Subject: Turbomolecular pump for our coating and analysis instruments

Hello,

We build small coating and analysis instruments. We need a turbomolecular vacuum pump with its own cooling fan, to stand upright on a shelf under the chamber. We expect to take 400 a year.

The chamber port is ISO-K 100 and the backing line is KF 25. Our backing pump holds the line at 1 mbar or below. The gases are air, nitrogen and argon, with nothing corrosive. At the chamber we want at least 200 L/s of nitrogen, with the pump's protection against debris in place: fragments 3 mm across or larger must not reach its blades. Compression should be at least 1e8 for nitrogen and 1,000 for hydrogen. A clean, baked chamber should get below 1e-6 mbar.

The shelf leaves 300 mm up to the inlet face, and a footprint of 270 x 200 mm without the backing hose. One person lifts the pump in, so please stay under 10 kg. There is no cooling water. The room is at 10 to 30 °C, and we bake the chamber with the inlet flange at up to 80 °C.

Our controller gives 48 V at up to 6 A for the motor and 24 V for the fan, over one plug-in cable each. It has to be told the rotor's position and the motor's temperature. The instruments run day and night. The pump should go two years before its bearings need changing, and a workshop must be able to change them.

The pumps will be built by a vacuum equipment firm with CNC turning, milling and grinding, sheet metal work, welding, balancing and a clean assembly room. Its suppliers cover castings, forgings, extrusions, mouldings, springs, electronics, heat treatment and plating.

Regards,
Instrument purchasing

The designer's answer:

## What 1 mbar and 200 L/s ask for

Blades only pump well if they move at a fair part of the gas's thermal speed, about 470 m/s for nitrogen at room temperature. A 138 mm rotor at 33,000 rpm (550 Hz) has a tip speed of π x 0.138 x 550 = 238 m/s, half of that. Hydrogen is nearly four times faster, so its compression will be the hardest target.

At 1 mbar a nitrogen molecule flies only about 0.07 mm between collisions. Blade rows 3 mm high stop working well before that pressure, so something else must pump the last part of the way.

The other cases are 1 bar of outside air on every wall, a warm inlet, continuous running, and 250 W in the motor during run-up.

## Layout: a bell over its own motor

| Choice | Taken | Alternative | Why the alternative loses |
|---|---|---|---|
| Last compression | helical drag grooves | more blade rows | blades fail near 1 mbar |
| Drag path | down outside the drum, then up inside it | all of it outside | 63 mm more drum above the same base gives 264 + 63 = 327 mm; the limit is 300 |
| Rotor diameter | 138 mm, in a barrel wider than the port | 98 mm, straight under the port | 40% of the first row's open area, and 46,500 rpm for the same tip speed |
| Bearings | two greased ball bearings on the foreline side | one at the inlet | grease in the high vacuum, and its support blocks the port |
| Stators | discs in halves round a one-piece rotor | whole discs between separate rotor discs | every rotor disc needs its own fit that holds at speed |

The upper bearing and the top of the motor stand inside the rotor's bell, the rest of the motor and the lower bearing below it, all on the foreline side. No shaft passes to the outside air, so every seal is static.

## Seven blade rows

Upper rows give speed: two rows 8 mm high, with blades at 58 degrees at the root and 38 at the tip. Lower rows give compression: three rows 3 mm high, at 23 to 16 degrees. Two middle rows 4 mm high bridge them.

Each rotor row turns 1.0 mm or more from the stators above and below it, and 0.6 mm inside the spacer rings. Blades are 0.8 mm thick. The middle ones thicken to 1.2 mm at the root, which puts their estimated 1,250 Hz above twice the running speed, 1,100 Hz.

The drum is 3.5 mm thick. As a free ring it carries density x speed squared = 2,810 x 167² = 78 MPa. The highest stress, at the hub's bore, is estimated at 205 MPa, so the rotor is 7075-T6.

## Two drag stages on one drum

The drum is 100 mm outside and 93 mm inside. The sleeve round it stands off 0.35 mm and the post inside it 0.30 mm. Warm and at speed the drum's radius grows by 0.1 mm, leaving 0.25 and 0.40 mm.

Each stage has 24 grooves, 3 mm wide along the axis and 1.5 mm deep, right-handed outside and left-handed inside. One constant depth lets them be chased like a multi-start thread; grooves that begin deeper might pump more.

Six 12 mm holes take the gas down through the post to a ring channel in the base, and so to the KF 25 stub. A 4 mm bypass vents the motor's room to that channel, so that its gas isn't drawn through the upper bearing.

## A rotor that comes off for new bearings

The rotor sits on a 1:10 taper, 0.035 mm tight. That takes 0.035 / 0.1 = 0.35 mm of draw by the nut. The taper carries the torque, and threads in the hub let a puller take the rotor off.

The bearings are 7003 above the motor and 7001 below, with ceramic balls. Each goes on from its own end of the shaft, so the bonded magnet stays in place. Their sleeves float on two O-rings each. A wave spring 7.1 mm high, pressed to 3.5 mm at 25 N/mm, preloads both with about 90 N.

## Heat without water

Motor and bearings heat the base. Three grooves 14 mm deep turn 81 cm² of its side into about 485 cm², before the stub's pocket. A 120 mm fan blows across them. At its free flow of 185 m³/h, an estimated 50 W warms the air by only 0.8 K, so the fins limit the cooling, not the air.

## How 400 a year are made

Dies and moulds aren't worth having at this volume, and turned bar and tube avoid the risk of porous vacuum walls.

| Pieces | Material | Process | What it asks of the shape |
|---|---|---|---|
| Housing, base | aluminium 6061-T6 | turned, then milled and drilled | housing's bore, shoulder and joint face in one chucking |
| Rotor | aluminium 7075-T6 | turned, blades milled on five axes | room for a cutter between blades |
| 14 stator halves | aluminium 5052-H32, 0.5 mm | laser slit, vanes bent up | flat rims |
| 7 spacers, centring and outer rings | aluminium 6061-T6 | turned from tube | parallel faces |
| Drag sleeve, post | aluminium 6061-T6 | turned, grooves chased | grooves open at both ends |
| Stub, cap, hub cover | aluminium 6061-T6 | turned, drilled; stub's pad milled | flat faces at the joints |
| Shaft | 42CrMo4 | turned, ground between centres | reliefs at the shoulders |
| Nuts, collar, bearing sleeves | stainless 304 | turned; bearing seats ground | thread and bearing face in one chucking |
| Fan bracket, screen rim | stainless 304 | laser cut; bracket bent | one bend radius |
| Hall board | FR4 | circuit board | holes for the motor's leads |

## Bought parts

These are the potted motor with thermistor and magnet, bearings, wave spring, FKM O-rings, sealed nine-pin socket, fan, two finger guards, lifting label, plug, P-clip, mesh, feet and fasteners. Three Hall latches on the board report the rotor's position.

## Assembly from the base up

1. Shrink the motor into the post, add the Hall board, and lower the post into the base while a cord draws the wires out through the socket's bore. Screw the post down, solder the wires to the socket, and seat it.
2. Lower the shaft, with magnet and upper bearing, into its sleeve. Add spring, lower bearing and nut from below, then stub and feet.
3. Seat the drag sleeve on its O-ring. Add collar, rotor, nut and hub cover.
4. Slide in two stator halves and lower a spacer, seven times.
5. Screw down the housing. Its shoulder presses the stack onto the 5 mm O-ring, which takes up ±0.5 mm of stack height at 10 to 30% squeeze.
6. Balance at speed in a vacuum chamber, with screws set between runs through the inlet and the open bottom, then close the cap.
7. Add the fan with its bracket, guards and label, its lead led out under the inner guard, then the screen and the inlet seal.

## Check against the brief

| Target | Verdict |
|---|---|
| ISO-K 100 and KF 25 | met: flanges 130 and 40 mm across, with recesses of 102 and 26.2 mm |
| 200 L/s of nitrogen with debris protection | to be tested; estimate 280 without the screen and 280 - 36 = 244 with it. Openings of 2.25 mm would cost 30, but the finer mesh covers 23% of the port, not 19%: 30 x 23 / 19 = 36 |
| Stop 3 mm fragments | met for compact pieces and thin flakes: mesh openings 1.8 mm square, 2.5 mm across corners. Openings of 2.25 mm, 3.2 mm across corners, would let flakes pass edge-on. Missed for wires, which still pass endwise, so can your chambers shed any? |
| Nitrogen compression 1e8 | to be tested; estimate over 1e9 |
| Hydrogen compression 1,000 | missed by estimate: about 800; an eighth blade row, 3 mm high, must be added, and its gain and the longer rotor's vibration, hub stress and grip on the taper worked out |
| Foreline at 1 mbar | to be tested |
| Below 1e-6 mbar | to be tested; designed for 3e-7 |
| 300 mm to the inlet face | met: 264 mm, or 264 + 2 x (3 + 1) = 272 mm with the eighth row |
| 270 x 200 mm | met for the pump itself: 250 x 177 mm, from fan screws to KF flange and with the fan's plug tucked in behind; room for the controller's plug and cable to be tested: 200 - 86 - 76 = 38 mm is left beyond the socket, so an angled plug may be needed |
| Under 10 kg | met: 8.57 kg, or about 8.57 + 0.25 = 8.8 kg with the eighth row |
| 10 to 30 °C, inlet at 80 °C, no water | to be tested, with argon too, which carries off the rotor's heat worst; designed for 5 to 35 °C and 100 °C |
| 48 V, 6 A | met if the motor's 250 W are its input: 250 W / 48 V = 5.2 A. If they are shaft power, 6 A asks for an efficiency of 250 / (48 x 6) = 87%, so its maker must say which |
| One cable each; position and temperature | met: the socket's nine pins carry three phases, supply, ground, three Hall signals and the thermistor's; the 24 V fan has its own M8 plug |
| Two years between bearing changes | to be tested; running day and night, that is 17,500 h |
| Bearings changed in a workshop | met for the change itself, but the rotor must then be balanced again, at speed in a vacuum chamber. Has your workshop one, or must the pump go back to its builder for that? |

Trade-offs I accept, except where I call them open:

- The hub bore's 205 MPa is just under half of a 420 MPa yield strength. Still open is what heat, creep and repeated starts take from that; it must be worked out before release.
- The fan bracket takes only about 32 N sideways at the fan's top, by estimate. It is no handle, but may be gripped as one, so a label on the fan's top forbids that and shows where to lift: with both hands under the lowest fin. But a label carries no load, and the pump weighs 8.8 x 9.81 = 86 N, so this stays open until the bracket is stiffened to bear a lift.
- The socket must be unsoldered before the post can be lifted out.
- With a guard on its outer face only, the fan could stand 3 mm off the base, but its inner face would be open by about 25 mm beside the fins, and by more below them. So a second finger guard covers that face, on 5 mm spacers that let the fan's lead out under its rim; the 7 mm left there are too narrow for a finger. Spacers, guard and 2 mm of play put the fan 12 mm off the base, which makes the pump 9 mm longer.

I have yet to draw the eighth row in the model that follows, and I won't release it without that row.

design.py (build123d, millimetres) builds the pieces and their assembly, and ends with product, the parts list, where each made piece names the folder of its shop programs. Its other words: bodies: what moves as one, the first standing still; joins: how the copies of a body hold; joints: a tree, each at 0 in the pose drawn; after: joints that move first; order: each copy with the way it comes from, and how far; show: about six seconds of the product at work; along: threaded on before the wire is fixed; yearly: how many are made in a year; spec: the ratings, loads, sizes and flows of such a product; harnesses: wires and cables with their ends, holds and runs, cut to length. Part 1 of 2:

FILE: design.py
"""Compound turbomolecular pump: ISO-K 100 inlet, KF 25 foreline, cooled by a fan.

Seven blade stages and two drag stages. At 33,000 rpm it takes about 280 L/s of nitrogen at the flange (244 through the screen),
and compresses nitrogen over 1e9 times and hydrogen about 800 times.
"""
import math
from collections import namedtuple

from build123d import *


TIGHT, FIT, SLIP, EDGE = 0.01, 0.03, 0.1, 0.5  # a dowel's interference; play of a centring fit and of a slip fit; broken edges
LEAD_IN, VENT = 3, 0.25  # length of a bore's lead-in; a vented screw's bore, as a part of its thread
PITCH = {2.5: 0.45, 3: 0.5, 4: 0.7, 5: 0.8, 10: 1}
CLEAR = {2.5: 2.7, 3: 3.4, 4: 4.5, 5: 5.5}
HEAD = {2.5: (4.5, 2), 3: (5.5, 2.5), 4: (7, 3), 5: (8.5, 4)}  # socket screws: head, key
LOCK_D, LOCK_T = {2.5: 5.1, 4: 7.6, 5: 9.2}, {2.5: 0.6, 4: 0.9, 5: 1.2}  # spring washers, DIN 127 B
CORD, GLAND_W, GLAND_H = 2.5, 3.3, 1.9  # static O-rings, squeezed 24% to a metal stop

# Base; heights from its underside
BASE_D, BASE_H, LOWER_D = 172, 102, 128
FIN_Z, FIN, FIN_ROOT_D, FIN_N = 55, 5, 144, 3
GROOVE_ZS = [FIN_Z + FIN + 2 * FIN * k for k in range(FIN_N)]
SPIGOT_H = 8  # centres the housing
CUP_D, CUP_Z = 116, 53  # ring channel that gathers the gas
ROOM_D, ROOM_Z, BYPASS_D, BYPASS_R = 62, 27, 4, 50  # wiring room under the motor, and its vent to the ring channel
SHROUD_D, SHROUD_BORE, SHROUD_Z = 22, 18, 44  # keeps the wires off the shaft
BOLT_PCD, BOLT_N, BOLT_TAP = 162, 8, 13
TAP_DEPTH = {2.5: 6, 3: 6, 4: 8.5, 5: 10}
FOOT_D, FOOT_TIP, FOOT_H, FOOT_SEAT, FOOT_GRID = 20, 17, 15, 4.5, (84, 52)
CAP_D, CAP_T, CAP_LIP, CAP_BORE, CAP_SUNK, CAP_PCD, CAP_N = 68, 6, 5, 34, 3, 58, 4

# Housing; heights from the joint
BARREL_D, BORE_D, FLANGE_T, BARREL_H, HOUSING_H = 152, 146, 12, 109, 147
NECK_D, NECK_Z, NECK_R, THROAT_Z, SHOULDER_Z = 110, 121, 2, 119, 106
INLET_BORE, LEDGE_T = 99, 2  # the ledge that carries the screen
ISO_D, ISO_T, ISO_RECESS, ISO_DEPTH = 130, 12, 102, 4.5  # ISO-K 100 flange, ISO 1609
CLAW_IN, CLAW_OUT, CLAW_DEPTH, CLAW_R = 115, 125, 2, 1.5  # ISO-K 100 claw groove
LIP_D, LIP_H, WEB_T, SEAL_D, SEAL_CORD, COVE_R = 101.7, 2, 3.9, 110.5, 5.3, 3  # ISO 100 centring ring
WEB_D, OUTER_D, OUTER_BORE = 111.5, 132, 124.5  # the clamped cord fills 83% of the room between the rings
SCREEN_D, RIM_BORE, RIM_T, MESH_WIRE, MESH_PITCH = 101.5, 96, 1.5, 0.25, 2.05  # 2.5 across a hole's corners, to stop flakes of 3

# Foreline stub with a KF 25 flange; lengths from its flat on the base
PORT_AT, PORT_Z, PORT_FLAT, PORT_D, PORT_GRID = -22.5, 77, 68, 25, 34
PAD, PAD_T, PAD_CORNERS, POCKET, POCKET_R = 42, 18, 57, 44, 5  # its square pad, let into the fins
STUB_L, STUB_D, STUB_BORE, STUB_LIP = 38, 28, 21, 4
KF_D, KF_RIM, KF_TAPER, KF_RECESS, KF_DEPTH = 40, 3, 15, 26.2, 2.5  # KF 25, ISO 2861

# Sealed socket for the controller's cable
SOCKET_AT, SOCKET_Z, SOCKET_FLAT, SOCKET_D, SOCKET_GRID = 67.5, 37, 61, 18, 24
SOCKET_W, SOCKET_T, SOCKET_SEAT, SHELL_H = 32, 3, 34, 14
PIN_R, PIN_N, PIN_D, PIN_L, PIN_AT = 5.5, 9, 1.6, 10, -40  # PIN_AT: pin 1; they count anticlockwise, seen from outside
SOLDER_D, SOLDER_BORE, SOLDER_L = 2.2, 1.4, 3  # the pins' solder cups

# Blade stages from the inlet down: each is a rotor row over a stator disc
ROTOR_D, BLADE_T, BLADE_EDGE, GAP = 138, 0.8, 0.3, 1
Stage = namedtuple("Stage", "hub high blades root_t root_angle tip_angle vanes vane_angle")
UPPER = Stage(58, 8, 24, BLADE_T, 58, 38, 18, 45)
MIDDLE = Stage(76, 4, 30, 1.2, 42, 22, 24, 28)  # a thick root tunes these blades well above twice the running speed
LOWER = Stage(100, 3, 36, BLADE_T, 23, 16, 22, 17)
STAGES = [UPPER, UPPER, MIDDLE, MIDDLE, LOWER, LOWER, LOWER]
STATOR_D, STATOR_T, STATOR_RIM, HUB_GAP, SPLIT, SLIT = 143.2, 0.5, 2, 0.8, 0.2, 0.5
VANE_D, VANE_ARC, VANE_WEB, VANE_R, BEND_K = 136, 176, 1.3, 0.5, 0.38
SPACER_BORE, SPACER_STEP, SKIRT = 139.2, 143.5, 2
STACK_CORD, STACK_W, STACK_H, STACK_FLOAT = 5, 6.3, 4, 0.8  # the O-ring under the stack: squeezed 10 to 30% if the stack is 0.5 off

# Drag stages: down outside the rotor's drum, then up inside it
DRAG_L, INNER_L, DRAG_MOUTH, DRUM_CLEAR, RUN_IN = 49, 63, 4, 3, 5
DRAG_GAP, INNER_GAP = 0.35, 0.3  # at rest; warm and at speed, the drum's radius is 0.1 larger
STARTS, LEAD, GROOVE_W, GROOVE_H = 24, 96, 3, 1.5  # of one depth where they might begin deeper
BELL_D, BELL_H, CROWN_D, MOUTH_D = 93, 69, 56, 18  # the rotor's hollow
DRAG_BORE, INNER_D = LOWER.hub + 2 * DRAG_GAP, BELL_D - 2 * INNER_GAP
GROOVE_PITCH, RUN_IN_D = LEAD / STARTS, INNER_D - 2 * GROOVE_H - EDGE
WAIST_D, WAIST_H = 107, 20  # leaves the gas a way into the port all round, as wide as the stub's bore
DECK_D, DECK_T, DECK_CORD, DECK_W, DECK_ROOT = 104, 6, 2, 2.7, 101  # the post's deck seals the turn between the stages from the foreline
DOWEL_D, DOWEL_L, DOWEL_SUNK, DOWEL_R = 3, 10, 6, 63  # keeps the drag sleeve from turning

# Hub cover, the upper balancing plane
COVER_T, HUB_PCD, HUB_N, HUB_AT, BALANCE_PCD, BALANCE_N = 4, 42, 6, 41, 51, 12
SINK_D = 8.96  # countersunk M4, ISO 10642
WELL_D, VENT_D, COVER_LIP, COVER_TIGHT = 32, 1.5, 3, 0.04  # the nut's well under it

# Spindle
Bearing = namedtuple("Bearing", "bore outside wide ball balls")
TOP, BOTTOM = Bearing(17, 35, 10, 5.2, 13), Bearing(12, 28, 8, 4.8, 10)  # 7003 and 7001
JOURNAL_TIGHT, RACE_PLAY = 0.002, 0.004  # ground fits for P4 spindle bearings
SEAT_D, SLEEVE_LIP, SLEEVE_PLAY, PULLER_PCD = 43, 5, 0.2, 34
DAMPER_CORD, DAMPER_W, DAMPER_ROOT, DAMPER_IN = 2, 2.5, 39.5, 3.5
WAVE_D, WAVE_BORE, WAVE_T, WAVE_H, WAVE_SEAT, LIFT = 29.5, 24.5, 0.4, 3.5, 30, 0.4  # at 25 N/mm, lengths 0.25 off change the preload by 6 N
MOTOR_D, MOTOR_BORE, STACK_L, STACK_Z, COIL_D, COIL_BORE, COIL_H = 50, 29, 30, 12, 45, 31, 8
MOTOR_TIGHT = 0.08  # shrunk into the post; 0.05 is left at 70 C
MAGNET_D, MAGNET_BORE, MAGNET_L = 28, 16, 40
NUT_M, NUT_ROOT, NUT_AF, NUT_T, NOSE_D, NOSE_H = 10, 8.4, 16, 12, 20, 2
TRIM_D, TRIM_T, TRIM_PCD, TRIM_N = 30, 4, 24, 12  # the nut's flange, the lower balancing plane
THREAD_L, RELIEF, RUN_OUT = 10.5, 2, 0.9
SHAFT_Z, SHAFT_D, JOURNAL_Z, MAGNET_Z, TOP_Z, COLLAR_H = 13, 22, 12, 53, 144, 4
TAPER_D, TAPER_L, TAPER, TAPER_TIGHT = 16.5, 24, 1 / 10, 0.035  # the rotor's seat stays tight at full speed and 80 C
POST_D, POST_SUNK, POST_FLANGE_D, POST_FLANGE_T, POST_PCD, POST_N = 64, 6, 88, 6, 74, 6
POST_NECK_D, POST_NECK_H, RETURN_D = 60, 7, 12
POST_TOP_D, POST_BORE, COIL_ROOM_D, COIL_ROOM_Z = 52, 32, 47, 54
BOARD_D, BOARD_BORE, BOARD_T, BOARD_PCD, BOARD_N = 63, 20, 1.6, 56, 3

# Wiring under the motor; +x and the angles start toward the socket
LEAD_R, LEAD_AT, LEAD_HOLE, SENSOR_AT, SENSOR_HOLE = 19, 30, 6, 210, 3  # phase and thermistor leads leave the potting and pass the board
PADS, SENSOR_PADS = [(22.5, 5 - 2 * k) for k in range(6)], [(-22.5, 1), (-22.5, -1)]
TIE_AT, TIE_R, TIE_SPAN, TIE_SLOT = -42, 21, 5, (4, 2)  # two slots for the tie that relieves the pads
PEG_D, PEG_L, PEG_SUNK, PEG_HOLE, PEG_AT = 2, 6, 4.5, 2.3, 90  # two dowels hold the board's holes over the leads, and end inside it
PHASES = {"U": "brown", "V": "black", "W": "grey"}
SIGNALS = {"+5V": "red", "HALL1": "yellow", "HALL2": "green", "HALL3": "blue", "TEMP": "white", "GND": "black"}  # in the order of the pads
PIN = {net: k for k, net in enumerate([*PHASES, *SIGNALS], 1)}  # in the socket, supply and ground stand between phases and signals

# Fan, guard and bracket
FAN, FAN_T, FAN_FLANGE, FAN_GRID, FAN_HOLE, FAN_X = 120, 38, 4, 105, 4.3, -98
DUCT_D, DUCT_BORE, FAN_HUB, FAN_PAD, FAN_BLADES = 117, 114, 54, 26, 5
WIRE, GUARD_N, GUARD_FIRST, GUARD_STEP, GUARD_RISE, GUARD_EYE, WASHER_D, WASHER_T = 1.6, 8, 8, 7, 3, 5, 9, 0.8
SHEET, BEND_R, ARM_END, ARM_W, ARM_DROP, TIE_W, ARM_XS, ARM_Y = 2, 2, -15, 15, 12, 8, (-22, -32), 50
ARM_HOLES = [(x, side * ARM_Y) for x in ARM_XS for side in (-1, 1)]
PLATE_X = FAN_X - FAN_T
STANDOFF_D, STANDOFF = 8, 5  # spacers under the inner guard; the fan's lead passes out between them
LABEL_L, LABEL_W, LABEL_T = 34, 24, 0.3  # on the flat pad at the fan's top

# The fan's lead
SHEATH_D = 3.5
FAN_LOOP = [(38, -38, -2), (45, -41, -4), (53, -41, -4), (60, -47, -2), (62, -55, 3), (56, -57, 11), (44, -55, 11)]  # round the flange's corner and past its nut
STRUT_AT, STRUT_W, CHANNEL_H, CHANNEL_END, KEEPER_R, KEEPER_T = -45, 5, 3, 62, 44, 0.8  # it leaves the hub in a strut, under a keeper
TONGUE_X, TONGUE_Y, TONGUE_W, TONGUE_BAR = -106, -20, 11, 4  # the bracket's tie point under the fan
CLIP_X, CLIP_T, CLIP_W, CLIP_REACH = -65, 1.2, 9.5, 8.5  # P-clip on the far arm
TONGUE_HOLE, CLIP_HOLE = (TONGUE_X - TONGUE_BAR - CLEAR[4] / 2, TONGUE_Y), (CLIP_X - CLIP_REACH, ARM_Y)
PLUG_D, PLUG_L, PLUG_GLAND, PLUG_X, PLUG_Y = 12.5, 43, 12, -30, 85  # its plug lies behind the pump

# Heights along the shaft
COLLAR_Z = TOP_Z + TOP.wide
TAPER_Z = COLLAR_Z + COLLAR_H
HUB_T = TAPER_L + GAP  # the taper, like the lower journal, ends short of its nut
SHAFT_L = TAPER_Z + TAPER_L + RELIEF + THREAD_L
SEATS = [(BOTTOM.bore + JOURNAL_TIGHT, THREAD_L + RELIEF, JOURNAL_Z + BOTTOM.wide), (MAGNET_BORE - FIT, JOURNAL_Z + BOTTOM.wide, MAGNET_Z + MAGNET_L),
         (TOP.bore + JOURNAL_TIGHT, TOP_Z, TAPER_Z)]  # ground: diameter, from, to
CONE = [(TAPER_D, TAPER_Z), (TAPER_D - TAPER * TAPER_L, TAPER_Z + TAPER_L)]
RUN_OUTS = [(BOTTOM.bore - EDGE, JOURNAL_Z + BOTTOM.wide - RUN_OUT), (MAGNET_BORE - EDGE, MAGNET_Z + MAGNET_L - RUN_OUT), (TOP.bore - EDGE, TOP_Z)]

# Heights over the floor, and the lengths that follow from them
JOINT = FOOT_H + BASE_H
INLET = JOINT + HOUSING_H
LEVELS = [JOINT + SHOULDER_Z - sum(2 * (s.high + GAP) for s in STAGES[:k]) for k in range(len(STAGES) + 1)]
ROTOR_Z = LEVELS[-1] - DRAG_MOUTH - DRAG_L
ROWS = [(stage, level - GAP - ROTOR_Z) for stage, level in zip(STAGES, LEVELS)]  # each row's top on the rotor
ROTOR_H = ROWS[0][1]
HUB_SEAT = SHAFT_Z + TAPER_Z - ROTOR_Z
DRAG_SEAT, DRAG_END = JOINT + SPIGOT_H + STACK_FLOAT - ROTOR_Z, -DRUM_CLEAR - DECK_T
POST_Z = FOOT_H + CUP_Z - POST_SUNK
POST_H = SHAFT_Z + COLLAR_Z - POST_Z
DECK_Z = POST_SUNK + POST_FLANGE_T + POST_NECK_H
INNER_Z = DECK_Z + DECK_T + RUN_IN
SPRING_Z = SHAFT_Z + JOURNAL_Z + BOTTOM.wide + SLEEVE_LIP + LIFT
FAN_Z = FOOT_H + BEND_R + FAN / 2
UP = (Align.CENTER, Align.CENTER, Align.MIN)


def flat(angle, radius, z):
    """A flat on the base's side, looking outward."""
    return Rot(0, 0, angle) * Plane.YZ.offset(radius).location * Pos(0, z)


PORT, SOCKET = flat(PORT_AT, PORT_FLAT, PORT_Z), flat(SOCKET_AT, SOCKET_FLAT, SOCKET_Z)


def turned(*corners):
    """A body of revolution about z, through corners (diameter, height)."""
    with BuildPart() as body:
        with BuildSketch(Plane.XZ):
            Polygon(*[(d / 2, z) for d, z in corners], align=None)
        revolve(axis=Axis.Z)
    return body.part


def ring(outside, bore, high, z=0):
    return turned((bore, z), (outside, z), (outside, z + high), (bore, z + high))


def rims(body, *corners):
    """The round edges at corners (diameter, height)."""
    return [e for e in body.edges().filter_by(GeomType.CIRCLE) for d, z in corners
            if abs(2 * e.radius - d) < 0.01 and (e.arc_center - Vector(0, 0, z)).length < 0.01]


def tapped(size, depth=None):
    """Blind threads at the current locations, drilled two pitches deeper."""
    depth = depth or TAP_DEPTH[size]
    Hole(size / 2, depth)
    Hole((size - PITCH[size]) / 2, depth + 2 * PITCH[size])


def square(side):
    return GridLocations(side, side, 2, 2)


def make_housing():
    back, ledge, gland = HOUSING_H - ISO_T, HOUSING_H - ISO_DEPTH, BORE_D + 2 * GLAND_W
    with BuildPart() as housing:
        add(turned((gland, 0), (BASE_D, 0), (BASE_D, FLANGE_T), (BARREL_D, FLANGE_T), (BARREL_D, BARREL_H),
                   (NECK_D, NECK_Z), (NECK_D, back), (ISO_D, back), (ISO_D, HOUSING_H), (ISO_RECESS, HOUSING_H),
                   (ISO_RECESS, ledge), (INLET_BORE, ledge), (INLET_BORE, ledge - LEDGE_T), (ISO_RECESS, ledge - LEDGE_T),
                   (ISO_RECESS, THROAT_Z), (SPACER_BORE, SHOULDER_Z + GAP), (SPACER_BORE, SHOULDER_Z),
                   (BORE_D, SHOULDER_Z), (BORE_D, GLAND_H + LEAD_IN), (BORE_D + 2 * EDGE, GLAND_H), (gland, GLAND_H)))
        add(ring(CLAW_OUT, CLAW_IN, CLAW_DEPTH, back), mode=Mode.SUBTRACT)
        fillet(rims(housing, (CLAW_IN, back + CLAW_DEPTH), (CLAW_OUT, back + CLAW_DEPTH)), CLAW_R)
        fillet(rims(housing, (NECK_D, NECK_Z)), NECK_R)
        chamfer(rims(housing, (BASE_D, 0), (BASE_D, FLANGE_T), (ISO_D, HOUSING_H)), EDGE)
        with Locations((0, 0, FLANGE_T)), PolarLocations(BOLT_PCD / 2, BOLT_N):
            Hole(CLEAR[5] / 2, FLANGE_T)
    return housing.part


def make_base():
    spigot, top = BORE_D - SLIP, BASE_H + SPIGOT_H
    gland, shoulder = SEAT_D + 2 * GLAND_W, SPRING_Z - FOOT_H
    with BuildPart() as base:
        add(turned((gland, 0), (LOWER_D, 0), (LOWER_D, FIN_Z), (BASE_D, FIN_Z), (BASE_D, BASE_H), (spigot, BASE_H),
                   (spigot, top), (CUP_D, top), (CUP_D, CUP_Z), (POST_D, CUP_Z), (POST_D, SHROUD_Z), (SHROUD_BORE, SHROUD_Z),
                   (SHROUD_BORE, shoulder), (SEAT_D, shoulder), (SEAT_D, GLAND_H), (gland, GLAND_H)))
        add(ring(ROOM_D, SHROUD_D, SHROUD_Z - ROOM_Z, ROOM_Z), mode=Mode.SUBTRACT)
        chamfer(rims(base, (LOWER_D, 0), (BASE_D, FIN_Z), (BASE_D, BASE_H), (spigot, top), (CUP_D, top),
                     (POST_D, CUP_Z), (SEAT_D, GLAND_H)), EDGE)
        for z in GROOVE_ZS:
            add(ring(BASE_D, FIN_ROOT_D, FIN, z), mode=Mode.SUBTRACT)
        with BuildSketch(Plane(PORT)):  # the stub's pocket, open downward
            with Locations((0, -POCKET_R)):
                RectangleRounded(POCKET, POCKET + 2 * POCKET_R, POCKET_R)
        with BuildSketch(Plane(SOCKET)):
            Rectangle(LOWER_D / 2, SOCKET_SEAT)
        extrude(amount=BASE_D / 2, mode=Mode.SUBTRACT)
        # the socket bore's inner mouth is rounded by hand for the wires; it is drawn sharp
        for place, bore, depth, grid, screw in ((PORT, PORT_D, PORT_FLAT - POST_FLANGE_D / 2, PORT_GRID, 4),
                                                (SOCKET, SOCKET_D, SOCKET_FLAT - SHROUD_D, SOCKET_GRID, 3)):
            with Locations(place):
                Hole(bore / 2, depth)
                Hole(bore / 2 + GLAND_W, GLAND_H)
                with square(grid):
                    tapped(screw)
        with Locations((0, 0, BASE_H)), PolarLocations(BOLT_PCD / 2, BOLT_N):
            tapped(5, BOLT_TAP)
        with Locations(Pos(0, 0, CUP_Z) * Rot(0, 0, SOCKET_AT)):
            with PolarLocations(POST_PCD / 2, POST_N, 90):
                tapped(5)
            with Locations((BYPASS_R, 0)):  # so that the motor room's gas isn't drawn through the upper bearing
                Hole(BYPASS_D / 2, CUP_Z - SOCKET_Z)
        with Locations((0, DOWEL_R, top)):
            Hole(DOWEL_D / 2, DOWEL_SUNK + 1)
        with Locations(Rot(180, 0, 0)):
            with PolarLocations(CAP_PCD / 2, CAP_N):
                tapped(4)
            with GridLocations(*FOOT_GRID, 2, 2):
                tapped(4)
            with Locations(*ARM_HOLES):
                tapped(4)
    return base.part


def blade(stage):
    """One twisted blade along +x, hanging from z = 0. The rotor turns clockwise, seen from the inlet."""
    with BuildPart() as one:
        for radius, thick, angle in ((stage.hub / 2 - 1, stage.root_t, stage.root_angle), (ROTOR_D / 2 + 1, BLADE_T, stage.tip_angle)):
            slope, land = math.tan(math.radians(angle)), thick / 2 / math.sin(math.radians(angle))
            run, nose = stage.high / 2 / slope, BLADE_EDGE / slope - land
            half = [(land - run, 0), (nose - run, 0), (nose - run, -BLADE_EDGE)]
            with BuildSketch(Plane.YZ.offset(radius)):
                Polygon(*half, *[(-y, -stage.high - z) for y, z in half], align=None)
        loft(ruled=True)
        Cylinder(ROTOR_D / 2, 3 * stage.high, rotation=(0, 0, 180), mode=Mode.INTERSECT)
    return one.part


def rotor_bell():
    """Drawn warm onto the shaft's taper, which carries all torque; for a change of bearings it is pulled off by the cover's threads."""
    middle, lower = (ROWS[STAGES.index(stage)][1] for stage in (MIDDLE, LOWER))
    cone = [(TAPER_D - TAPER_TIGHT - TAPER * z, HUB_SEAT + z) for z in (HUB_T, GAP)]
    with BuildPart() as bell:
        add(turned((BELL_D, 0), (LOWER.hub, 0), (LOWER.hub, lower), (MIDDLE.hub, lower), (MIDDLE.hub, middle),
                   (UPPER.hub, middle), (UPPER.hub, ROTOR_H), (WELL_D, ROTOR_H), (WELL_D, HUB_SEAT + HUB_T), *cone,
                   (MOUTH_D, HUB_SEAT + GAP), (MOUTH_D, HUB_SEAT), (CROWN_D, HUB_SEAT), (CROWN_D, BELL_H), (BELL_D, BELL_H)))
        chamfer(rims(bell, (BELL_D, 0), (LOWER.hub, 0), (WELL_D, ROTOR_H)), EDGE)
        chamfer(rims(bell, (BELL_D, BELL_H), (CROWN_D, HUB_SEAT)), 2)
    return bell.part


def make_rotor():
    with BuildPart() as rotor:
        add(rotor_bell())
        with Locations((0, 0, ROTOR_H)), PolarLocations(HUB_PCD / 2, HUB_N, HUB_AT):
            tapped(4)
        for stage, top in ROWS:
            one = blade(stage)
            with Locations((0, 0, top)), PolarLocations(0, stage.blades):
                add(one)
    return rotor.part


def make_hub_cover():
    lip = WELL_D + COVER_TIGHT
    with BuildPart() as cover:
        add(turned((0, -COVER_LIP), (lip, -COVER_LIP), (lip, 0), (UPPER.hub, 0), (UPPER.hub, COVER_T), (0, COVER_T)))
        chamfer(rims(cover, (lip, -COVER_LIP), (UPPER.hub, COVER_T)), EDGE)
        Hole(VENT_D / 2)
        with Locations((0, 0, COVER_T)):
            with PolarLocations(HUB_PCD / 2, HUB_N):
                CounterSinkHole(CLEAR[4] / 2, SINK_D / 2, COVER_T, 90)
            with PolarLocations(BALANCE_PCD / 2, BALANCE_N, 180 / BALANCE_N):
                tapped(3)
    return cover.part


def vane_layout(stage):
    """A stator vane and its window in the flat, with its root along +x, and the vanes' angles on a half disc."""
    step, inner, outer = VANE_ARC / stage.vanes, stage.hub / 2 + HUB_GAP + STATOR_RIM, VANE_D / 2
    short, long = (r * math.tan(math.radians(step)) - VANE_WEB for r in (inner, outer))
    outline = [(inner, 0), (outer, 0), (outer, long), (inner, short)]
    window = [(inner - SLIT, 0), (outer + SLIT, 0), (outer + SLIT, long + SLIT), (inner - SLIT, short + SLIT)]
    return outline, window, [(180 - VANE_ARC) / 2 + k * step for k in range(stage.vanes)]


def stator(stage):
    """Half a stator disc: vanes slit and bent up between two rims, leaning against the blades."""
    outline, window, angles = vane_layout(stage)
    (outer, long), (inner, short) = outline[2:]
    hinge = Axis((0, 0, STATOR_T + VANE_R), (1, 0, 0))
    bent = math.radians(stage.vane_angle) * (VANE_R + BEND_K * STATOR_T)
    with BuildPart() as vane:
        with BuildSketch(Plane.XZ), Locations((inner, 0)):
            Rectangle(outer - inner, STATOR_T, align=Align.MIN)
        revolve(axis=hinge, revolution_arc=stage.vane_angle)
        with BuildSketch(mode=Mode.PRIVATE) as leaf:
            Polygon((inner, 0), (outer, 0), (outer, long - bent), (inner, short - bent), align=None)
        extrude(leaf.face().rotate(hinge, stage.vane_angle), STATOR_T)
    with BuildPart() as half:
        places = [Rot(0, 0, angle) for angle in angles]
        with BuildSketch():
            Circle(STATOR_D / 2)
            Circle(stage.hub / 2 + HUB_GAP, mode=Mode.SUBTRACT)
            split(bisect_by=Plane.ZX.offset(SPLIT / 2))
            with Locations(places):
                Polygon(*window, align=None, mode=Mode.SUBTRACT)
        extrude(amount=STATOR_T)
        with Locations(places):
            add(vane.part)
    return half.part


def make_upper_stator():
    return stator(UPPER)


def make_middle_stator():
    return stator(MIDDLE)


def make_lower_stator():
    return stator(LOWER)


def spacer(stage):
    """Stands on a stator's rim; its skirt keeps the two halves together and centres on the ring below."""
    high, outside, step = 2 * (stage.high + GAP) - STATOR_T, BORE_D - SLIP, SPACER_STEP - SLIP
    return turned((SPACER_BORE, 0), (SPACER_STEP, 0), (SPACER_STEP, -SKIRT), (outside, -SKIRT),
                  (outside, high - SKIRT - 1), (outside - EDGE, high - SKIRT), (step, high - SKIRT), (step, high), (SPACER_BORE, high))


def make_upper_spacer():
    return spacer(UPPER)


def make_middle_spacer():
    return spacer(MIDDLE)


def make_lower_spacer():
    return spacer(LOWER)


def drag_groove(diameter, length, z=0, lefthand=False):
    """One helical groove, which runs out at both ends."""
    with BuildPart() as groove:
        with BuildLine() as path:
            Helix(LEAD, length + 2 * GROOVE_PITCH, diameter / 2, (0, 0, z - GROOVE_PITCH), lefthand=lefthand)
        with BuildSketch(Plane.XZ), Locations((diameter / 2, z - GROOVE_PITCH)):
            Rectangle(2 * GROOVE_H, GROOVE_W, align=(Align.CENTER, Align.MIN))
        sweep(path=path.wire(), is_frenet=True)
    return groove.part


def drag_blank():
    """The O-ring under its flange stops gas creeping back, and presses the stack against the housing's shoulder."""
    top, outside, step, gland = DRAG_L + DRAG_MOUTH, BORE_D - SLIP, SPACER_STEP - SLIP, BORE_D - 2 * STACK_W
    roof, spigot = DRAG_SEAT - STACK_FLOAT + STACK_H, CUP_D - SLIP
    return turned((DRAG_BORE, 0), (DECK_D, 0), (DECK_D, DRAG_END + LEAD_IN / 2), (DECK_D + 2 * EDGE, DRAG_END), (WAIST_D, DRAG_END),
                  (WAIST_D, WAIST_H), (spigot, WAIST_H + LEAD_IN), (spigot, DRAG_SEAT), (gland, DRAG_SEAT), (gland, roof), (outside, roof),
                  (outside, top - SKIRT - 1), (outside - EDGE, top - SKIRT), (step, top - SKIRT), (step, top), (SPACER_BORE, top),
                  (SPACER_BORE, DRAG_L), (DRAG_BORE, DRAG_L))


def make_drag_sleeve():
    groove = drag_groove(DRAG_BORE, DRAG_L)
    with BuildPart() as sleeve:
        add(drag_blank())
        with PolarLocations(0, STARTS):
            add(groove, mode=Mode.SUBTRACT)
        with Locations((0, DOWEL_R, DRAG_SEAT)):
            Hole(CLEAR[DOWEL_D] / 2, DOWEL_SUNK)
    return sleeve.part


def post_blank():
    body, bore, mouth, deck = POST_D - 2 * FIT, MOTOR_D - MOTOR_TIGHT, MOTOR_D + EDGE, DECK_D - 2 * SLIP
    flange_top, seat, stack_top, top = POST_SUNK + POST_FLANGE_T, POST_H - TOP.wide - SLEEVE_LIP, STACK_Z + STACK_L, INNER_Z + INNER_L
    with BuildPart() as blank:
        add(turned((mouth, 0), (body, 0), (body, POST_SUNK), (POST_FLANGE_D, POST_SUNK), (POST_FLANGE_D, flange_top),
                   (POST_NECK_D, flange_top), (POST_NECK_D, DECK_Z), (deck, DECK_Z), (deck, DECK_Z + DECK_T), (RUN_IN_D, DECK_Z + DECK_T),
                   (RUN_IN_D, INNER_Z), (INNER_D, INNER_Z), (INNER_D, top), (POST_TOP_D, top), (POST_TOP_D, POST_H),
                   (SEAT_D, POST_H), (SEAT_D, seat), (POST_BORE, seat), (POST_BORE, COIL_ROOM_Z), (COIL_ROOM_D, COIL_ROOM_Z),
                   (COIL_ROOM_D, stack_top), (bore, stack_top), (bore, STACK_Z), (mouth, STACK_Z - LEAD_IN)))
        chamfer(rims(blank, (body, 0), (deck, DECK_Z + DECK_T), (SEAT_D, POST_H), (POST_TOP_D, POST_H)), EDGE)
        add(ring(DECK_D, DECK_ROOT, DECK_W, DECK_Z + (DECK_T - DECK_W) / 2), mode=Mode.SUBTRACT)
    return blank.part


def make_post():
    """Carries the motor stator and the upper bearing, and is the stator of the inner drag stage."""
    groove = drag_groove(INNER_D, INNER_L, INNER_Z, lefthand=True)
    with BuildPart() as post:
        add(post_blank())
        with Locations((0, 0, POST_H)), PolarLocations(POST_PCD / 2, POST_N, 90):  # the gas returns to the ring channel past the screws
            CounterBoreHole(CLEAR[5] / 2, RETURN_D / 2, POST_H - DECK_Z + GAP, POST_H - POST_SUNK)
        with PolarLocations(BOARD_PCD / 2, BOARD_N, 180):
            tapped(2.5)
        with PolarLocations(BOARD_PCD / 2, 2, PEG_AT):
            Hole(PEG_D / 2, PEG_SUNK + 1)
        with PolarLocations(0, STARTS):
            add(groove, mode=Mode.SUBTRACT)
    return post.part


def make_shaft():
    """Each bearing comes off its own end, and leaves the magnet in place."""
    tip = SHAFT_L - THREAD_L
    steps = [(NUT_M, 0, THREAD_L), (NUT_ROOT, THREAD_L, THREAD_L + RELIEF), *SEATS[:2], (SHAFT_D, MAGNET_Z + MAGNET_L, TOP_Z), SEATS[2]]
    with BuildPart() as shaft:
        add(turned((0, 0), *[(d, z) for d, *ends in steps for z in ends], *CONE,
                   (NUT_ROOT, tip - RELIEF), (NUT_ROOT, tip), (NUT_M, tip), (NUT_M, SHAFT_L), (0, SHAFT_L)))
        for d, z in RUN_OUTS:
            add(ring(SHAFT_D, d, RUN_OUT, z), mode=Mode.SUBTRACT)
        chamfer(rims(shaft, (NUT_M, 0), (NUT_M, SHAFT_L)), EDGE)
    return shaft.part


def make_shaft_collar():
    """Faced to suit its rotor, so that this meets it after 0.35 of draw on the taper and clamps the upper bearing."""
    return ring(SHAFT_D, TOP.bore + FIT, COLLAR_H)


def make_shaft_nut():
    with BuildPart() as nut:
        add(turned((0, 0), (NOSE_D, 0), (NOSE_D, NOSE_H), (TRIM_D, NOSE_H), (TRIM_D, NOSE_H + TRIM_T), (0, NOSE_H + TRIM_T)))
        hexagon(NUT_AF, NUT_T, NUT_T - NOSE_H, Mode.ADD)
        Hole(NUT_M / 2)
        with PolarLocations(TRIM_PCD / 2, TRIM_N):
            tapped(3, NUT_T)
    return nut.part


def damper_heights(bearing):
    return DAMPER_IN, SLEEVE_LIP + bearing.wide - DAMPER_IN


def bearing_sleeve(bearing):
    """A cup that floats in its seat on two O-rings; the preload holds the outer ring on its lip."""
    outside, lip, high = SEAT_D - SLEEVE_PLAY, bearing.outside - SLEEVE_LIP, SLEEVE_LIP + bearing.wide
    bore = bearing.outside + RACE_PLAY
    with BuildPart() as sleeve:
        add(turned((lip, 0), (outside, 0), (outside, high), (bore, high), (bore, SLEEVE_LIP), (lip, SLEEVE_LIP)))
        chamfer(rims(sleeve, (outside, 0), (bore, high)), EDGE)
        add(ring(bearing.outside + EDGE, lip, RUN_OUT, SLEEVE_LIP), mode=Mode.SUBTRACT)
        for z in damper_heights(bearing):
            add(ring(outside, DAMPER_ROOT, DAMPER_W, z - DAMPER_W / 2), mode=Mode.SUBTRACT)
    return sleeve.part


def make_upper_sleeve():
    return bearing_sleeve(TOP)


def make_lower_sleeve():
    with BuildPart() as sleeve:
        add(bearing_sleeve(BOTTOM))
        Hole(WAVE_SEAT / 2, WAVE_H - LIFT)  # the spring's seat; its rim limits the rotor's lift
        with Locations((0, 0, SLEEVE_LIP + BOTTOM.wide)), PolarLocations(PULLER_PCD / 2, 2):  # for a puller
            tapped(3)
    return sleeve.part


def make_cap():
    lip = SEAT_D - SLIP
    with BuildPart() as cap:
        add(turned((0, -CAP_T), (CAP_D, -CAP_T), (CAP_D, 0), (lip, 0), (lip, CAP_LIP), (CAP_BORE, CAP_LIP), (CAP_BORE, -CAP_SUNK), (0, -CAP_SUNK)))
        chamfer(rims(cap, (CAP_D, -CAP_T), (lip, CAP_LIP)), EDGE)
        with PolarLocations(CAP_PCD / 2, CAP_N):
            Hole(CLEAR[4] / 2)
    return cap.part


def make_foreline_stub():
    lip, rim = PORT_D - SLIP, STUB_L - KF_RIM
    back = rim - (KF_D - STUB_D) / 2 * math.tan(math.radians(KF_TAPER))
    with BuildPart() as stub:
        add(turned((STUB_BORE, -STUB_LIP), (lip, -STUB_LIP), (lip, 0), (PAD_CORNERS, 0), (PAD_CORNERS, PAD_T),
                   (STUB_D, PAD_T), (STUB_D, back), (KF_D, rim), (KF_D, STUB_L), (KF_RECESS, STUB_L),
                   (KF_RECESS, STUB_L - KF_DEPTH), (STUB_BORE, STUB_L - KF_DEPTH)))
        Box(PAD, PAD, 3 * STUB_L, mode=Mode.INTERSECT)
        with square(PORT_GRID):
            Hole(CLEAR[4] / 2)
    return stub.part


def make_centring_ring():
    web, lip = WEB_T / 2, WEB_T / 2 + LIP_H
    with BuildPart() as centring:
        add(turned((INLET_BORE, -lip), (LIP_D, -lip), (LIP_D, -web), (WEB_D, -web), (WEB_D, web), (LIP_D, web), (LIP_D, lip), (INLET_BORE, lip)))
        Torus(SEAL_D / 2 + COVE_R, COVE_R, mode=Mode.SUBTRACT)
    return centring.part


def make_outer_ring():
    """Its collar centres it on the ISO-K 100 flange."""
    collar = ISO_D + 2 * SLIP
    with BuildPart() as outer:
        add(turned((collar, -LIP_H), (OUTER_D, -LIP_H), (OUTER_D, WEB_T), (OUTER_BORE, WEB_T), (OUTER_BORE, 0), (collar, 0)))
        chamfer(rims(outer, (OUTER_D, WEB_T)), EDGE)
    return outer.part


def make_screen_rim():
    return ring(SCREEN_D, RIM_BORE, RIM_T)


def make_bracket():
    """The arms' top lies on z = 0, against the base; their outer edges are folded down."""
    start, fold = PLATE_X + BEND_R, FAN / 2 - BEND_R - SHEET
    with BuildPart() as bracket:
        with BuildSketch(Plane.YZ.offset(PLATE_X)) as plate:
            with Locations((0, BEND_R + FAN / 2)):
                Rectangle(FAN, FAN)
            fillet(plate.vertices().group_by(Axis.Y)[-1], BEND_R)
            with Locations((0, BEND_R + FAN / 2)):
                Circle(DUCT_BORE / 2, mode=Mode.SUBTRACT)
                with square(FAN_GRID):
                    Circle(CLEAR[4] / 2, mode=Mode.SUBTRACT)
        extrude(amount=-SHEET)
        with BuildSketch():
            with Locations((start, 0)):
                Rectangle(ARM_END - start, 2 * fold, align=(Align.MIN, Align.CENTER))
            with Locations((PLATE_X + TIE_W, 0)):
                RectangleRounded(FAN, FAN - 2 * ARM_W, BEND_R, align=(Align.MIN, Align.CENTER), mode=Mode.SUBTRACT)
            with Locations((start, TONGUE_Y)):
                RectangleRounded(TONGUE_X - start, TONGUE_W, BEND_R, align=(Align.MIN, Align.CENTER))
            with Locations(*ARM_HOLES, TONGUE_HOLE):
                Circle(CLEAR[4] / 2, mode=Mode.SUBTRACT)
        extrude(amount=-SHEET)
        with Locations(CLIP_HOLE):
            tapped(4, SHEET)
        with BuildSketch(Plane.YZ.offset(start)):
            Rectangle(2 * fold, SHEET, align=(Align.CENTER, Align.MAX))
        revolve(axis=Axis((start, 0, BEND_R), (0, 1, 0)), revolution_arc=90)
        with BuildSketch(Plane.YZ.offset(ARM_END)):
            with Locations((0, -ARM_DROP)):
                RectangleRounded(FAN, 2 * ARM_DROP, BEND_R + SHEET)
                RectangleRounded(FAN - 2 * SHEET, 2 * (ARM_DROP - SHEET), BEND_R, mode=Mode.SUBTRACT)
                Rectangle(FAN, ARM_DROP, align=(Align.CENTER, Align.MAX), mode=Mode.SUBTRACT)
            Rectangle(2 * fold, ARM_DROP, mode=Mode.SUBTRACT)
        extrude(amount=start + EDGE - ARM_END)
    return bracket.part


def make_hall_board():
    with BuildPart() as board:
        add(ring(BOARD_D, BOARD_BORE, BOARD_T))
        with PolarLocations(BOARD_PCD / 2, BOARD_N, 180):
            Hole(CLEAR[2.5] / 2)
        with PolarLocations(BOARD_PCD / 2, 2, PEG_AT):
            Hole(PEG_HOLE / 2)
        for angle, hole in ((LEAD_AT, LEAD_HOLE), (SENSOR_AT, SENSOR_HOLE)):
            with PolarLocations(LEAD_R, 1, angle):
                Hole(hole / 2)
        with BuildSketch(), PolarLocations(TIE_R, 1, TIE_AT), GridLocations(TIE_SPAN, 0, 2, 1):
            SlotOverall(*TIE_SLOT, rotation=90)
        extrude(amount=BOARD_T, mode=Mode.SUBTRACT)
    return board.part


# Bought parts

def make_motor_winding():
    with BuildPart() as winding:
        for z in (-COIL_H, STACK_L):
            add(ring(COIL_D, COIL_BORE, COIL_H, z))
        with PolarLocations(LEAD_R, 12):
            Cylinder(3, STACK_L, align=UP)
    return winding.part


def make_motor_stack():
    with BuildPart() as stack:
        add(ring(MOTOR_D, MOTOR_BORE, STACK_L))
        add(make_motor_winding(), mode=Mode.SUBTRACT)
    return stack.part


def make_outer_race(b):
    # without shields and cage; the balls are drawn on the inner ring and turn with it
    mean = (b.bore + b.outside) / 2
    back, front = mean + 0.4 * b.ball, mean + 0.94 * b.ball
    with BuildPart() as race:
        add(turned((back, 0), (b.outside, 0), (b.outside, b.wide), (front, b.wide), (front, b.wide / 2), (back, b.wide / 2)))
        with Locations((0, 0, b.wide / 2)):
            Torus(mean / 2, 0.51 * b.ball, mode=Mode.SUBTRACT)
        chamfer(rims(race, (b.outside, 0), (b.outside, b.wide)), 0.3)
    return race.part


def make_inner_race(b):
    mean = (b.bore + b.outside) / 2
    with BuildPart() as race:
        add(ring(mean - 0.6 * b.ball, b.bore, b.wide))
        chamfer(rims(race, (b.bore, 0), (b.bore, b.wide)), 0.3)
        with Locations((0, 0, b.wide / 2)), PolarLocations(mean / 2, b.balls):
            Sphere(b.ball / 2)
    return race.part


def make_wave_spring():
    """One strip in three turns of seven half waves, crest on crest."""
    turn = (WAVE_H + FIT) / 3
    crests = [n // 7 * turn + n % 2 * (turn - WAVE_T - FIT) for n in range(3 * 7)]
    path = [(360 / 7 * (n + k / 4), a + (b - a) * math.sin(k * math.pi / 8) ** 2) for n, (a, b) in enumerate(zip(crests, crests[1:])) for k in range(4)]
    edges = [Edge.make_spline([Vector(d / 2, 0, z).rotate(Axis.Z, angle) for angle, z in path]) for d in (WAVE_BORE, WAVE_D)]
    with BuildPart() as spring:
        extrude(Face.make_surface_from_curves(*edges), WAVE_T, dir=(0, 0, 1))
    return spring.part


def make_screen():
    # the weave is drawn flat
    count, hole = int(SCREEN_D / MESH_PITCH), Rectangle(MESH_PITCH - MESH_WIRE, MESH_PITCH - MESH_WIRE).wire()
    holes = [spot * hole for spot in GridLocations(MESH_PITCH, MESH_PITCH, count, count) if spot.position.length < RIM_BORE / 2]
    with BuildPart() as screen:
        extrude(Face(Wire.make_circle(SCREEN_D / 2), holes), MESH_WIRE, clean=False)
    return screen.part


def make_socket():
    pin = turned((0, SOLDER_L - PIN_L), (SOLDER_BORE, SOLDER_L - PIN_L), (SOLDER_BORE, -PIN_L), (SOLDER_D, -PIN_L),
                 (SOLDER_D, 0), (PIN_D, 0), (PIN_D, PIN_L), (0, PIN_L))
    with BuildPart() as socket:
        with BuildSketch():
            RectangleRounded(SOCKET_W, SOCKET_W, 3)
            with square(SOCKET_GRID):
                Circle(CLEAR[3] / 2, mode=Mode.SUBTRACT)
        extrude(amount=SOCKET_T)
        add(ring(SOCKET_D + 4, SOCKET_D, SHELL_H, SOCKET_T))
        with Locations((0, SOCKET_D / 2, SOCKET_T)):  # the key, fitted upward
            Box(2, 2, SHELL_H, align=UP)
        add(ring(SOCKET_D - SLIP, 0, STUB_LIP, -STUB_LIP))
        with PolarLocations(PIN_R, PIN_N, PIN_AT):
            add(pin)
    return socket.part


def make_fan_frame():
    with BuildPart() as frame:
        with BuildSketch(Plane.XY, Plane.XY.offset(FAN_T - FAN_FLANGE)):
            RectangleRounded(FAN, FAN, 4)
            with square(FAN_GRID):
                Circle(FAN_HOLE / 2, mode=Mode.SUBTRACT)
        extrude(amount=FAN_FLANGE)
        with BuildSketch():  # the duct with its two pads and four ribs
            Circle(DUCT_D / 2)
            Rectangle(FAN_PAD, FAN)
            with PolarLocations(DUCT_D / 2, 4, 45):
                Rectangle(16, 2.5)
        extrude(amount=FAN_T)
        Hole(DUCT_BORE / 2)
        with BuildSketch():  # the motor's plate and struts
            Circle(FAN_HUB / 2)
            with PolarLocations(0, 2, 45, 180):
                Rectangle(DUCT_D, STRUT_W)
        extrude(amount=FAN_FLANGE)
        with PolarLocations(KEEPER_R, 1, STRUT_AT):  # the lead's keeper and channel
            Box(CHANNEL_H, STRUT_W, 2 * (SHEATH_D - CHANNEL_H + KEEPER_T))
        with PolarLocations(FAN_HUB / 2, 1, STRUT_AT), Locations((0, 0, CHANNEL_H)):
            Box(CHANNEL_END - FAN_HUB / 2, SHEATH_D, SHEATH_D, align=(Align.MIN, Align.CENTER, Align.MAX), mode=Mode.SUBTRACT)
    return frame.part


def make_fan_impeller():
    low, high = FAN_FLANGE + 0.4, FAN_T - 2
    with BuildPart() as vane:
        for radius, chord, lean in ((FAN_HUB / 2 - 5, 35, 50), (DUCT_BORE / 2, 56, 29)):
            with BuildSketch(Plane.YZ.offset(radius)), Locations((0, (low + high) / 2)):
                Rectangle(chord, 1.5, rotation=lean)
        loft(ruled=True)
        Cylinder(DUCT_BORE / 2 - 1.5, 2 * FAN_T, rotation=(0, 0, 180), mode=Mode.INTERSECT)
    with BuildPart() as impeller:
        add(ring(FAN_HUB, 0, high - low, low))
        fillet(rims(impeller, (FAN_HUB, high)), 2)
        with PolarLocations(0, FAN_BLADES, 180):
            add(vane.part)
    return impeller.part


def make_guard():
    eye, reach = (GUARD_EYE + WIRE) / 2, FAN_GRID / math.sqrt(2)
    radii = [GUARD_FIRST + GUARD_STEP * k for k in range(GUARD_N)]
    half = [(radii[-1] + 3, 0, GUARD_RISE + 0.75 * WIRE), (reach - 8, 0, WIRE / 2), (reach - eye, 0, WIRE / 2)]
    with BuildPart() as spoke:
        with BuildLine() as path:
            FilletPolyline(*[(-x, y, z) for x, y, z in half[::-1]], *half, radius=3)
        with BuildSketch(Plane(half[-1], z_dir=(1, 0, 0))):
            Circle(0.45 * WIRE)
        sweep(path=path.wire())
    with BuildPart() as eyelet:  # pressed flat where the washer bears
        add(ring(GUARD_EYE + 2 * WIRE, GUARD_EYE, WIRE))
        fillet(eyelet.edges().filter_by(GeomType.CIRCLE), EDGE)
    with BuildPart() as guard:
        with PolarLocations(0, 2, 45, 180):
            add(spoke.part)
        with Locations((0, 0, GUARD_RISE)):
            for radius in radii:
                Torus(radius, WIRE / 2)
        with square(FAN_GRID):
            add(eyelet.part)
    return guard.part


def make_fan_plug():
    """M8 A with three pins, IEC 61076-2-104; the lead enters its gland at z = 0."""
    # its threaded ring is drawn fast on the body
    with BuildPart() as plug:
        add(turned((0, PLUG_GLAND), (SHEATH_D, PLUG_GLAND), (SHEATH_D, 0), (11, 0), (11, 10), (PLUG_D, 10), (PLUG_D, 32), (10, 32), (10, 36.5),
                   (8, 36.5), (8, PLUG_L), (5.6, PLUG_L), (5.6, 36), (0, 36)))
        with Locations([Rot(0, 0, angle) * Pos(1.7, 0, 36) for angle in (-90, 0, 90)]):
            Cylinder(0.5, 5.5, align=UP)
    return plug.part


def make_fan_label():
    # its print isn't drawn
    with BuildPart() as label:
        Box(LABEL_L, LABEL_W, LABEL_T, align=UP)
    return label.part


def make_lead_clip():
    """Screwed down at the origin; the lead runs along y."""
    outside = SHEATH_D / 2 + CLIP_T
    with BuildPart() as clip:
        with BuildSketch():
            Circle(CLIP_W / 2)
            Rectangle(CLIP_REACH, CLIP_W, align=(Align.MIN, Align.CENTER))
        extrude(amount=2 * CLIP_T)
        Hole(CLEAR[4] / 2)
        with Locations(Location((CLIP_REACH, 0, outside), (90, 0, 0))):
            Cylinder(outside, CLIP_W)
            Hole(SHEATH_D / 2)
    return clip.part


def make_foot():
    with BuildPart() as foot:
        add(turned((CLEAR[4], 0), (FOOT_D, 0), (FOOT_TIP, FOOT_H), (9, FOOT_H), (9, FOOT_SEAT), (CLEAR[4], FOOT_SEAT)))
        fillet(rims(foot, (FOOT_TIP, FOOT_H)), 1.5)
    return foot.part


def make_o_ring(bore, cord=CORD):
    # drawn round where its gland squeezes it
    with BuildPart() as o_ring:
        Torus((bore + cord) / 2, cord / 2)
    return o_ring.part


def hexagon(across_flats, z, depth, mode=Mode.SUBTRACT):
    extrude(Face(Wire.make_polygon([Vector(across_flats / math.sqrt(3), 0, z).rotate(Axis.Z, a) for a in range(0, 360, 60)])), -depth, mode=mode)


def make_screw(size, length, vented=False):
    head, key = HEAD[size]
    with BuildPart() as screw:
        add(turned((0, -length), (size, -length), (size, 0), (head, 0), (head, size), (0, size)))
        chamfer(rims(screw, (head, size), (size, -length)), size / 10)
        hexagon(key, size, 0.55 * size)
        if vented:
            Hole(VENT * size / 2)
    return screw.part


def make_cover_screw():
    with BuildPart() as screw:
        add(turned((4 * VENT, -10), (4, -10), (4, 2 - SINK_D / 2), (SINK_D, 0), (4 * VENT, 0)))
        hexagon(2.5, 0, 1.8)
    return screw.part


def make_balance_screw():
    with BuildPart() as screw:
        add(ring(3, 3 * VENT, 4, -4))
        hexagon(1.5, 0, 1.5)
    return screw.part


def make_fan_screw():
    with BuildPart() as screw:
        add(turned((0, -16), (4, -16), (4, 0), (8, 0), (8, 3.1), (0, 3.1)))
        fillet(rims(screw, (8, 3.1)), 1.7)
        with Locations((0, 0, 3.1)), PolarLocations(0, 2, 0, 180):
            Box(4.4, 1, 3.6, mode=Mode.SUBTRACT)
    return screw.part


def make_nut(size, across_flats, high):
    with BuildPart() as nut:
        hexagon(across_flats, high, high, Mode.ADD)
        Hole(size / 2)
    return nut.part


def make_lock_washer(size):
    with BuildPart() as washer:
        add(ring(LOCK_D[size], size + SLIP, LOCK_T[size]))
        with Locations(Location((LOCK_D[size] / 2, 0, LOCK_T[size] / 2), (30, 0, 0))):
            Box(LOCK_D[size], 0.3, size, mode=Mode.SUBTRACT)
    return washer.part


# Places in the product
FLIP = Rot(180, 0, 0)
ON_BASE, ON_SHAFT, ON_POST = Pos(0, 0, FOOT_H), Pos(0, 0, SHAFT_Z), Pos(0, 0, POST_Z) * Rot(0, 0, SOCKET_AT)
ON_PORT, ON_SOCKET = ON_BASE * PORT, ON_BASE * SOCKET
ON_TOP, ON_BOTTOM = ON_SHAFT * Pos(0, 0, TOP_Z - SLEEVE_LIP), Pos(0, 0, SPRING_Z - LIFT) * FLIP
ON_HUB = Pos(0, 0, ROTOR_Z + ROTOR_H) * Rot(0, 0, HUB_AT)
NUTS = [ON_SHAFT * Pos(0, 0, JOURNAL_Z) * FLIP, ON_SHAFT * Pos(0, 0, TAPER_Z + HUB_T)]
ON_FAN = Plane((FAN_X, 0, FAN_Z), (0, -1, 0), (-1, 0, 0)).location
ON_STRUT = ON_FAN * Rot(0, 0, STRUT_AT) * Pos(0, 0, CHANNEL_H - SHEATH_D / 2)
ON_CLIP, ON_PLUG = ON_BASE * Pos(*CLIP_HOLE), Pos(PLUG_X, PLUG_Y, PLUG_D / 2) * Rot(0, 90, 0)
GUARDS = [ON_FAN * Pos(0, 0, FAN_T + SHEET), ON_FAN * FLIP * Pos(0, 0, STANDOFF)]  # outer and inner


def circle(diameter, count, z, start=0):
    return [Pos(0, 0, z) * spot for spot in PolarLocations(diameter / 2, count, start)]


def corners(place, side, z):
    return [place * Pos(0, 0, z) * spot for spot in square(side)]


def eyes(z):
    """Places over the eyelets of both guards, the outer one's first."""
    return [spot for guard in GUARDS for spot in corners(guard, FAN_GRID, z)]


def floors(stage):
    return [z for s, z in zip(STAGES, LEVELS[1:]) if s == stage]

if __name__ == "__main__":
    stators = {UPPER: make_upper_stator(), MIDDLE: make_middle_stator(), LOWER: make_lower_stator()}
    feet = [ON_BASE * spot * FLIP for spot in GridLocations(*FOOT_GRID, 2, 2)]
    assembly = Compound(children=[
        ON_BASE * make_base(),  # Base-1
        Pos(0, 0, JOINT) * make_housing(),  # Housing-1
        Pos(0, 0, JOINT + GLAND_H / 2) * make_o_ring(BORE_D),  # Housing O-ring-1
        *[p * make_lock_washer(5) for p in circle(BOLT_PCD, BOLT_N, JOINT + FLANGE_T)],  # Housing washer
        *[p * make_screw(5, 25) for p in circle(BOLT_PCD, BOLT_N, JOINT + FLANGE_T + LOCK_T[5])],  # Housing screw
        ON_POST * make_post(),  # Post-1
        *[ON_POST * p * make_lock_washer(5) for p in circle(POST_PCD, POST_N, POST_SUNK + POST_FLANGE_T, 90)],  # Post washer
        *[ON_POST * p * make_screw(5, 16, vented=True) for p in circle(POST_PCD, POST_N, POST_SUNK + POST_FLANGE_T + LOCK_T[5], 90)],  # Post screw
        ON_POST * Pos(0, 0, DECK_Z + DECK_T / 2) * make_o_ring(DECK_ROOT, DECK_CORD),  # Post O-ring-1
        ON_POST * Pos(0, 0, STACK_Z) * make_motor_stack(),  # Motor stack-1
        ON_POST * Pos(0, 0, STACK_Z) * make_motor_winding(),  # Motor winding-1
        *[ON_POST * p * ring(PEG_D + TIGHT, 0, PEG_L) for p in circle(BOARD_PCD, 2, PEG_SUNK - PEG_L, PEG_AT)],  # Board dowel
        ON_POST * Pos(0, 0, -BOARD_T) * make_hall_board(),  # Hall board-1
        *[ON_POST * p * FLIP * make_lock_washer(2.5) for p in circle(BOARD_PCD, BOARD_N, -BOARD_T, 180)],  # Board washer
        *[ON_POST * p * FLIP * make_screw(2.5, 6, vented=True) for p in circle(BOARD_PCD, BOARD_N, -BOARD_T - LOCK_T[2.5], 180)],  # Board screw
        ON_SHAFT * make_shaft(),  # Shaft-1
        ON_SHAFT * Pos(0, 0, MAGNET_Z) * ring(MAGNET_D, MAGNET_BORE, MAGNET_L),  # Motor magnet-1
        ON_SHAFT * Pos(0, 0, COLLAR_Z) * make_shaft_collar(),  # Shaft collar-1
        *[p * make_shaft_nut() for p in NUTS],  # Shaft nut
        ON_TOP * make_upper_sleeve(),  # Upper sleeve-1
        ON_TOP * Pos(0, 0, SLEEVE_LIP) * make_outer_race(TOP),  # Upper bearing outer ring-1
        ON_TOP * Pos(0, 0, SLEEVE_LIP) * make_inner_race(TOP),  # Upper bearing inner ring-1
        *[ON_TOP * Pos(0, 0, z) * make_o_ring(DAMPER_ROOT, DAMPER_CORD) for z in damper_heights(TOP)],  # Upper damping ring
        ON_BOTTOM * make_lower_sleeve(),  # Lower sleeve-1
        ON_BOTTOM * Pos(0, 0, SLEEVE_LIP) * make_outer_race(BOTTOM),  # Lower bearing outer ring-1
        ON_BOTTOM * Pos(0, 0, SLEEVE_LIP) * make_inner_race(BOTTOM),  # Lower bearing inner ring-1
        *[ON_BOTTOM * Pos(0, 0, z) * make_o_ring(DAMPER_ROOT, DAMPER_CORD) for z in damper_heights(BOTTOM)],  # Lower damping ring
        Pos(0, 0, SPRING_Z - WAVE_H) * make_wave_spring(),  # Wave spring-1
        Pos(0, 0, ROTOR_Z) * make_rotor(),  # Rotor-1
        ON_HUB * make_hub_cover(),  # Hub cover-1
        *[ON_HUB * p * make_cover_screw() for p in circle(HUB_PCD, HUB_N, COVER_T)],  # Cover screw
        *[ON_HUB * p * make_balance_screw() for p in circle(BALANCE_PCD, BALANCE_N, COVER_T, 180 / BALANCE_N)[-3:-1]],  # Balance screw
        NUTS[0] * Pos(TRIM_PCD / 2, 0, NOSE_H + TRIM_T) * make_balance_screw(),  # Balance screw-3
        Pos(0, 0, ROTOR_Z) * make_drag_sleeve(),  # Drag sleeve-1
        Pos(0, DOWEL_R, JOINT + SPIGOT_H - DOWEL_SUNK) * ring(DOWEL_D + TIGHT, 0, DOWEL_L),  # Dowel-1
        Pos(0, 0, JOINT + SPIGOT_H + STACK_H / 2) * make_o_ring(134, STACK_CORD),  # Stack O-ring-1
        *[p * stators[UPPER] for z in floors(UPPER) for p in circle(0, 2, z)],  # Upper stator
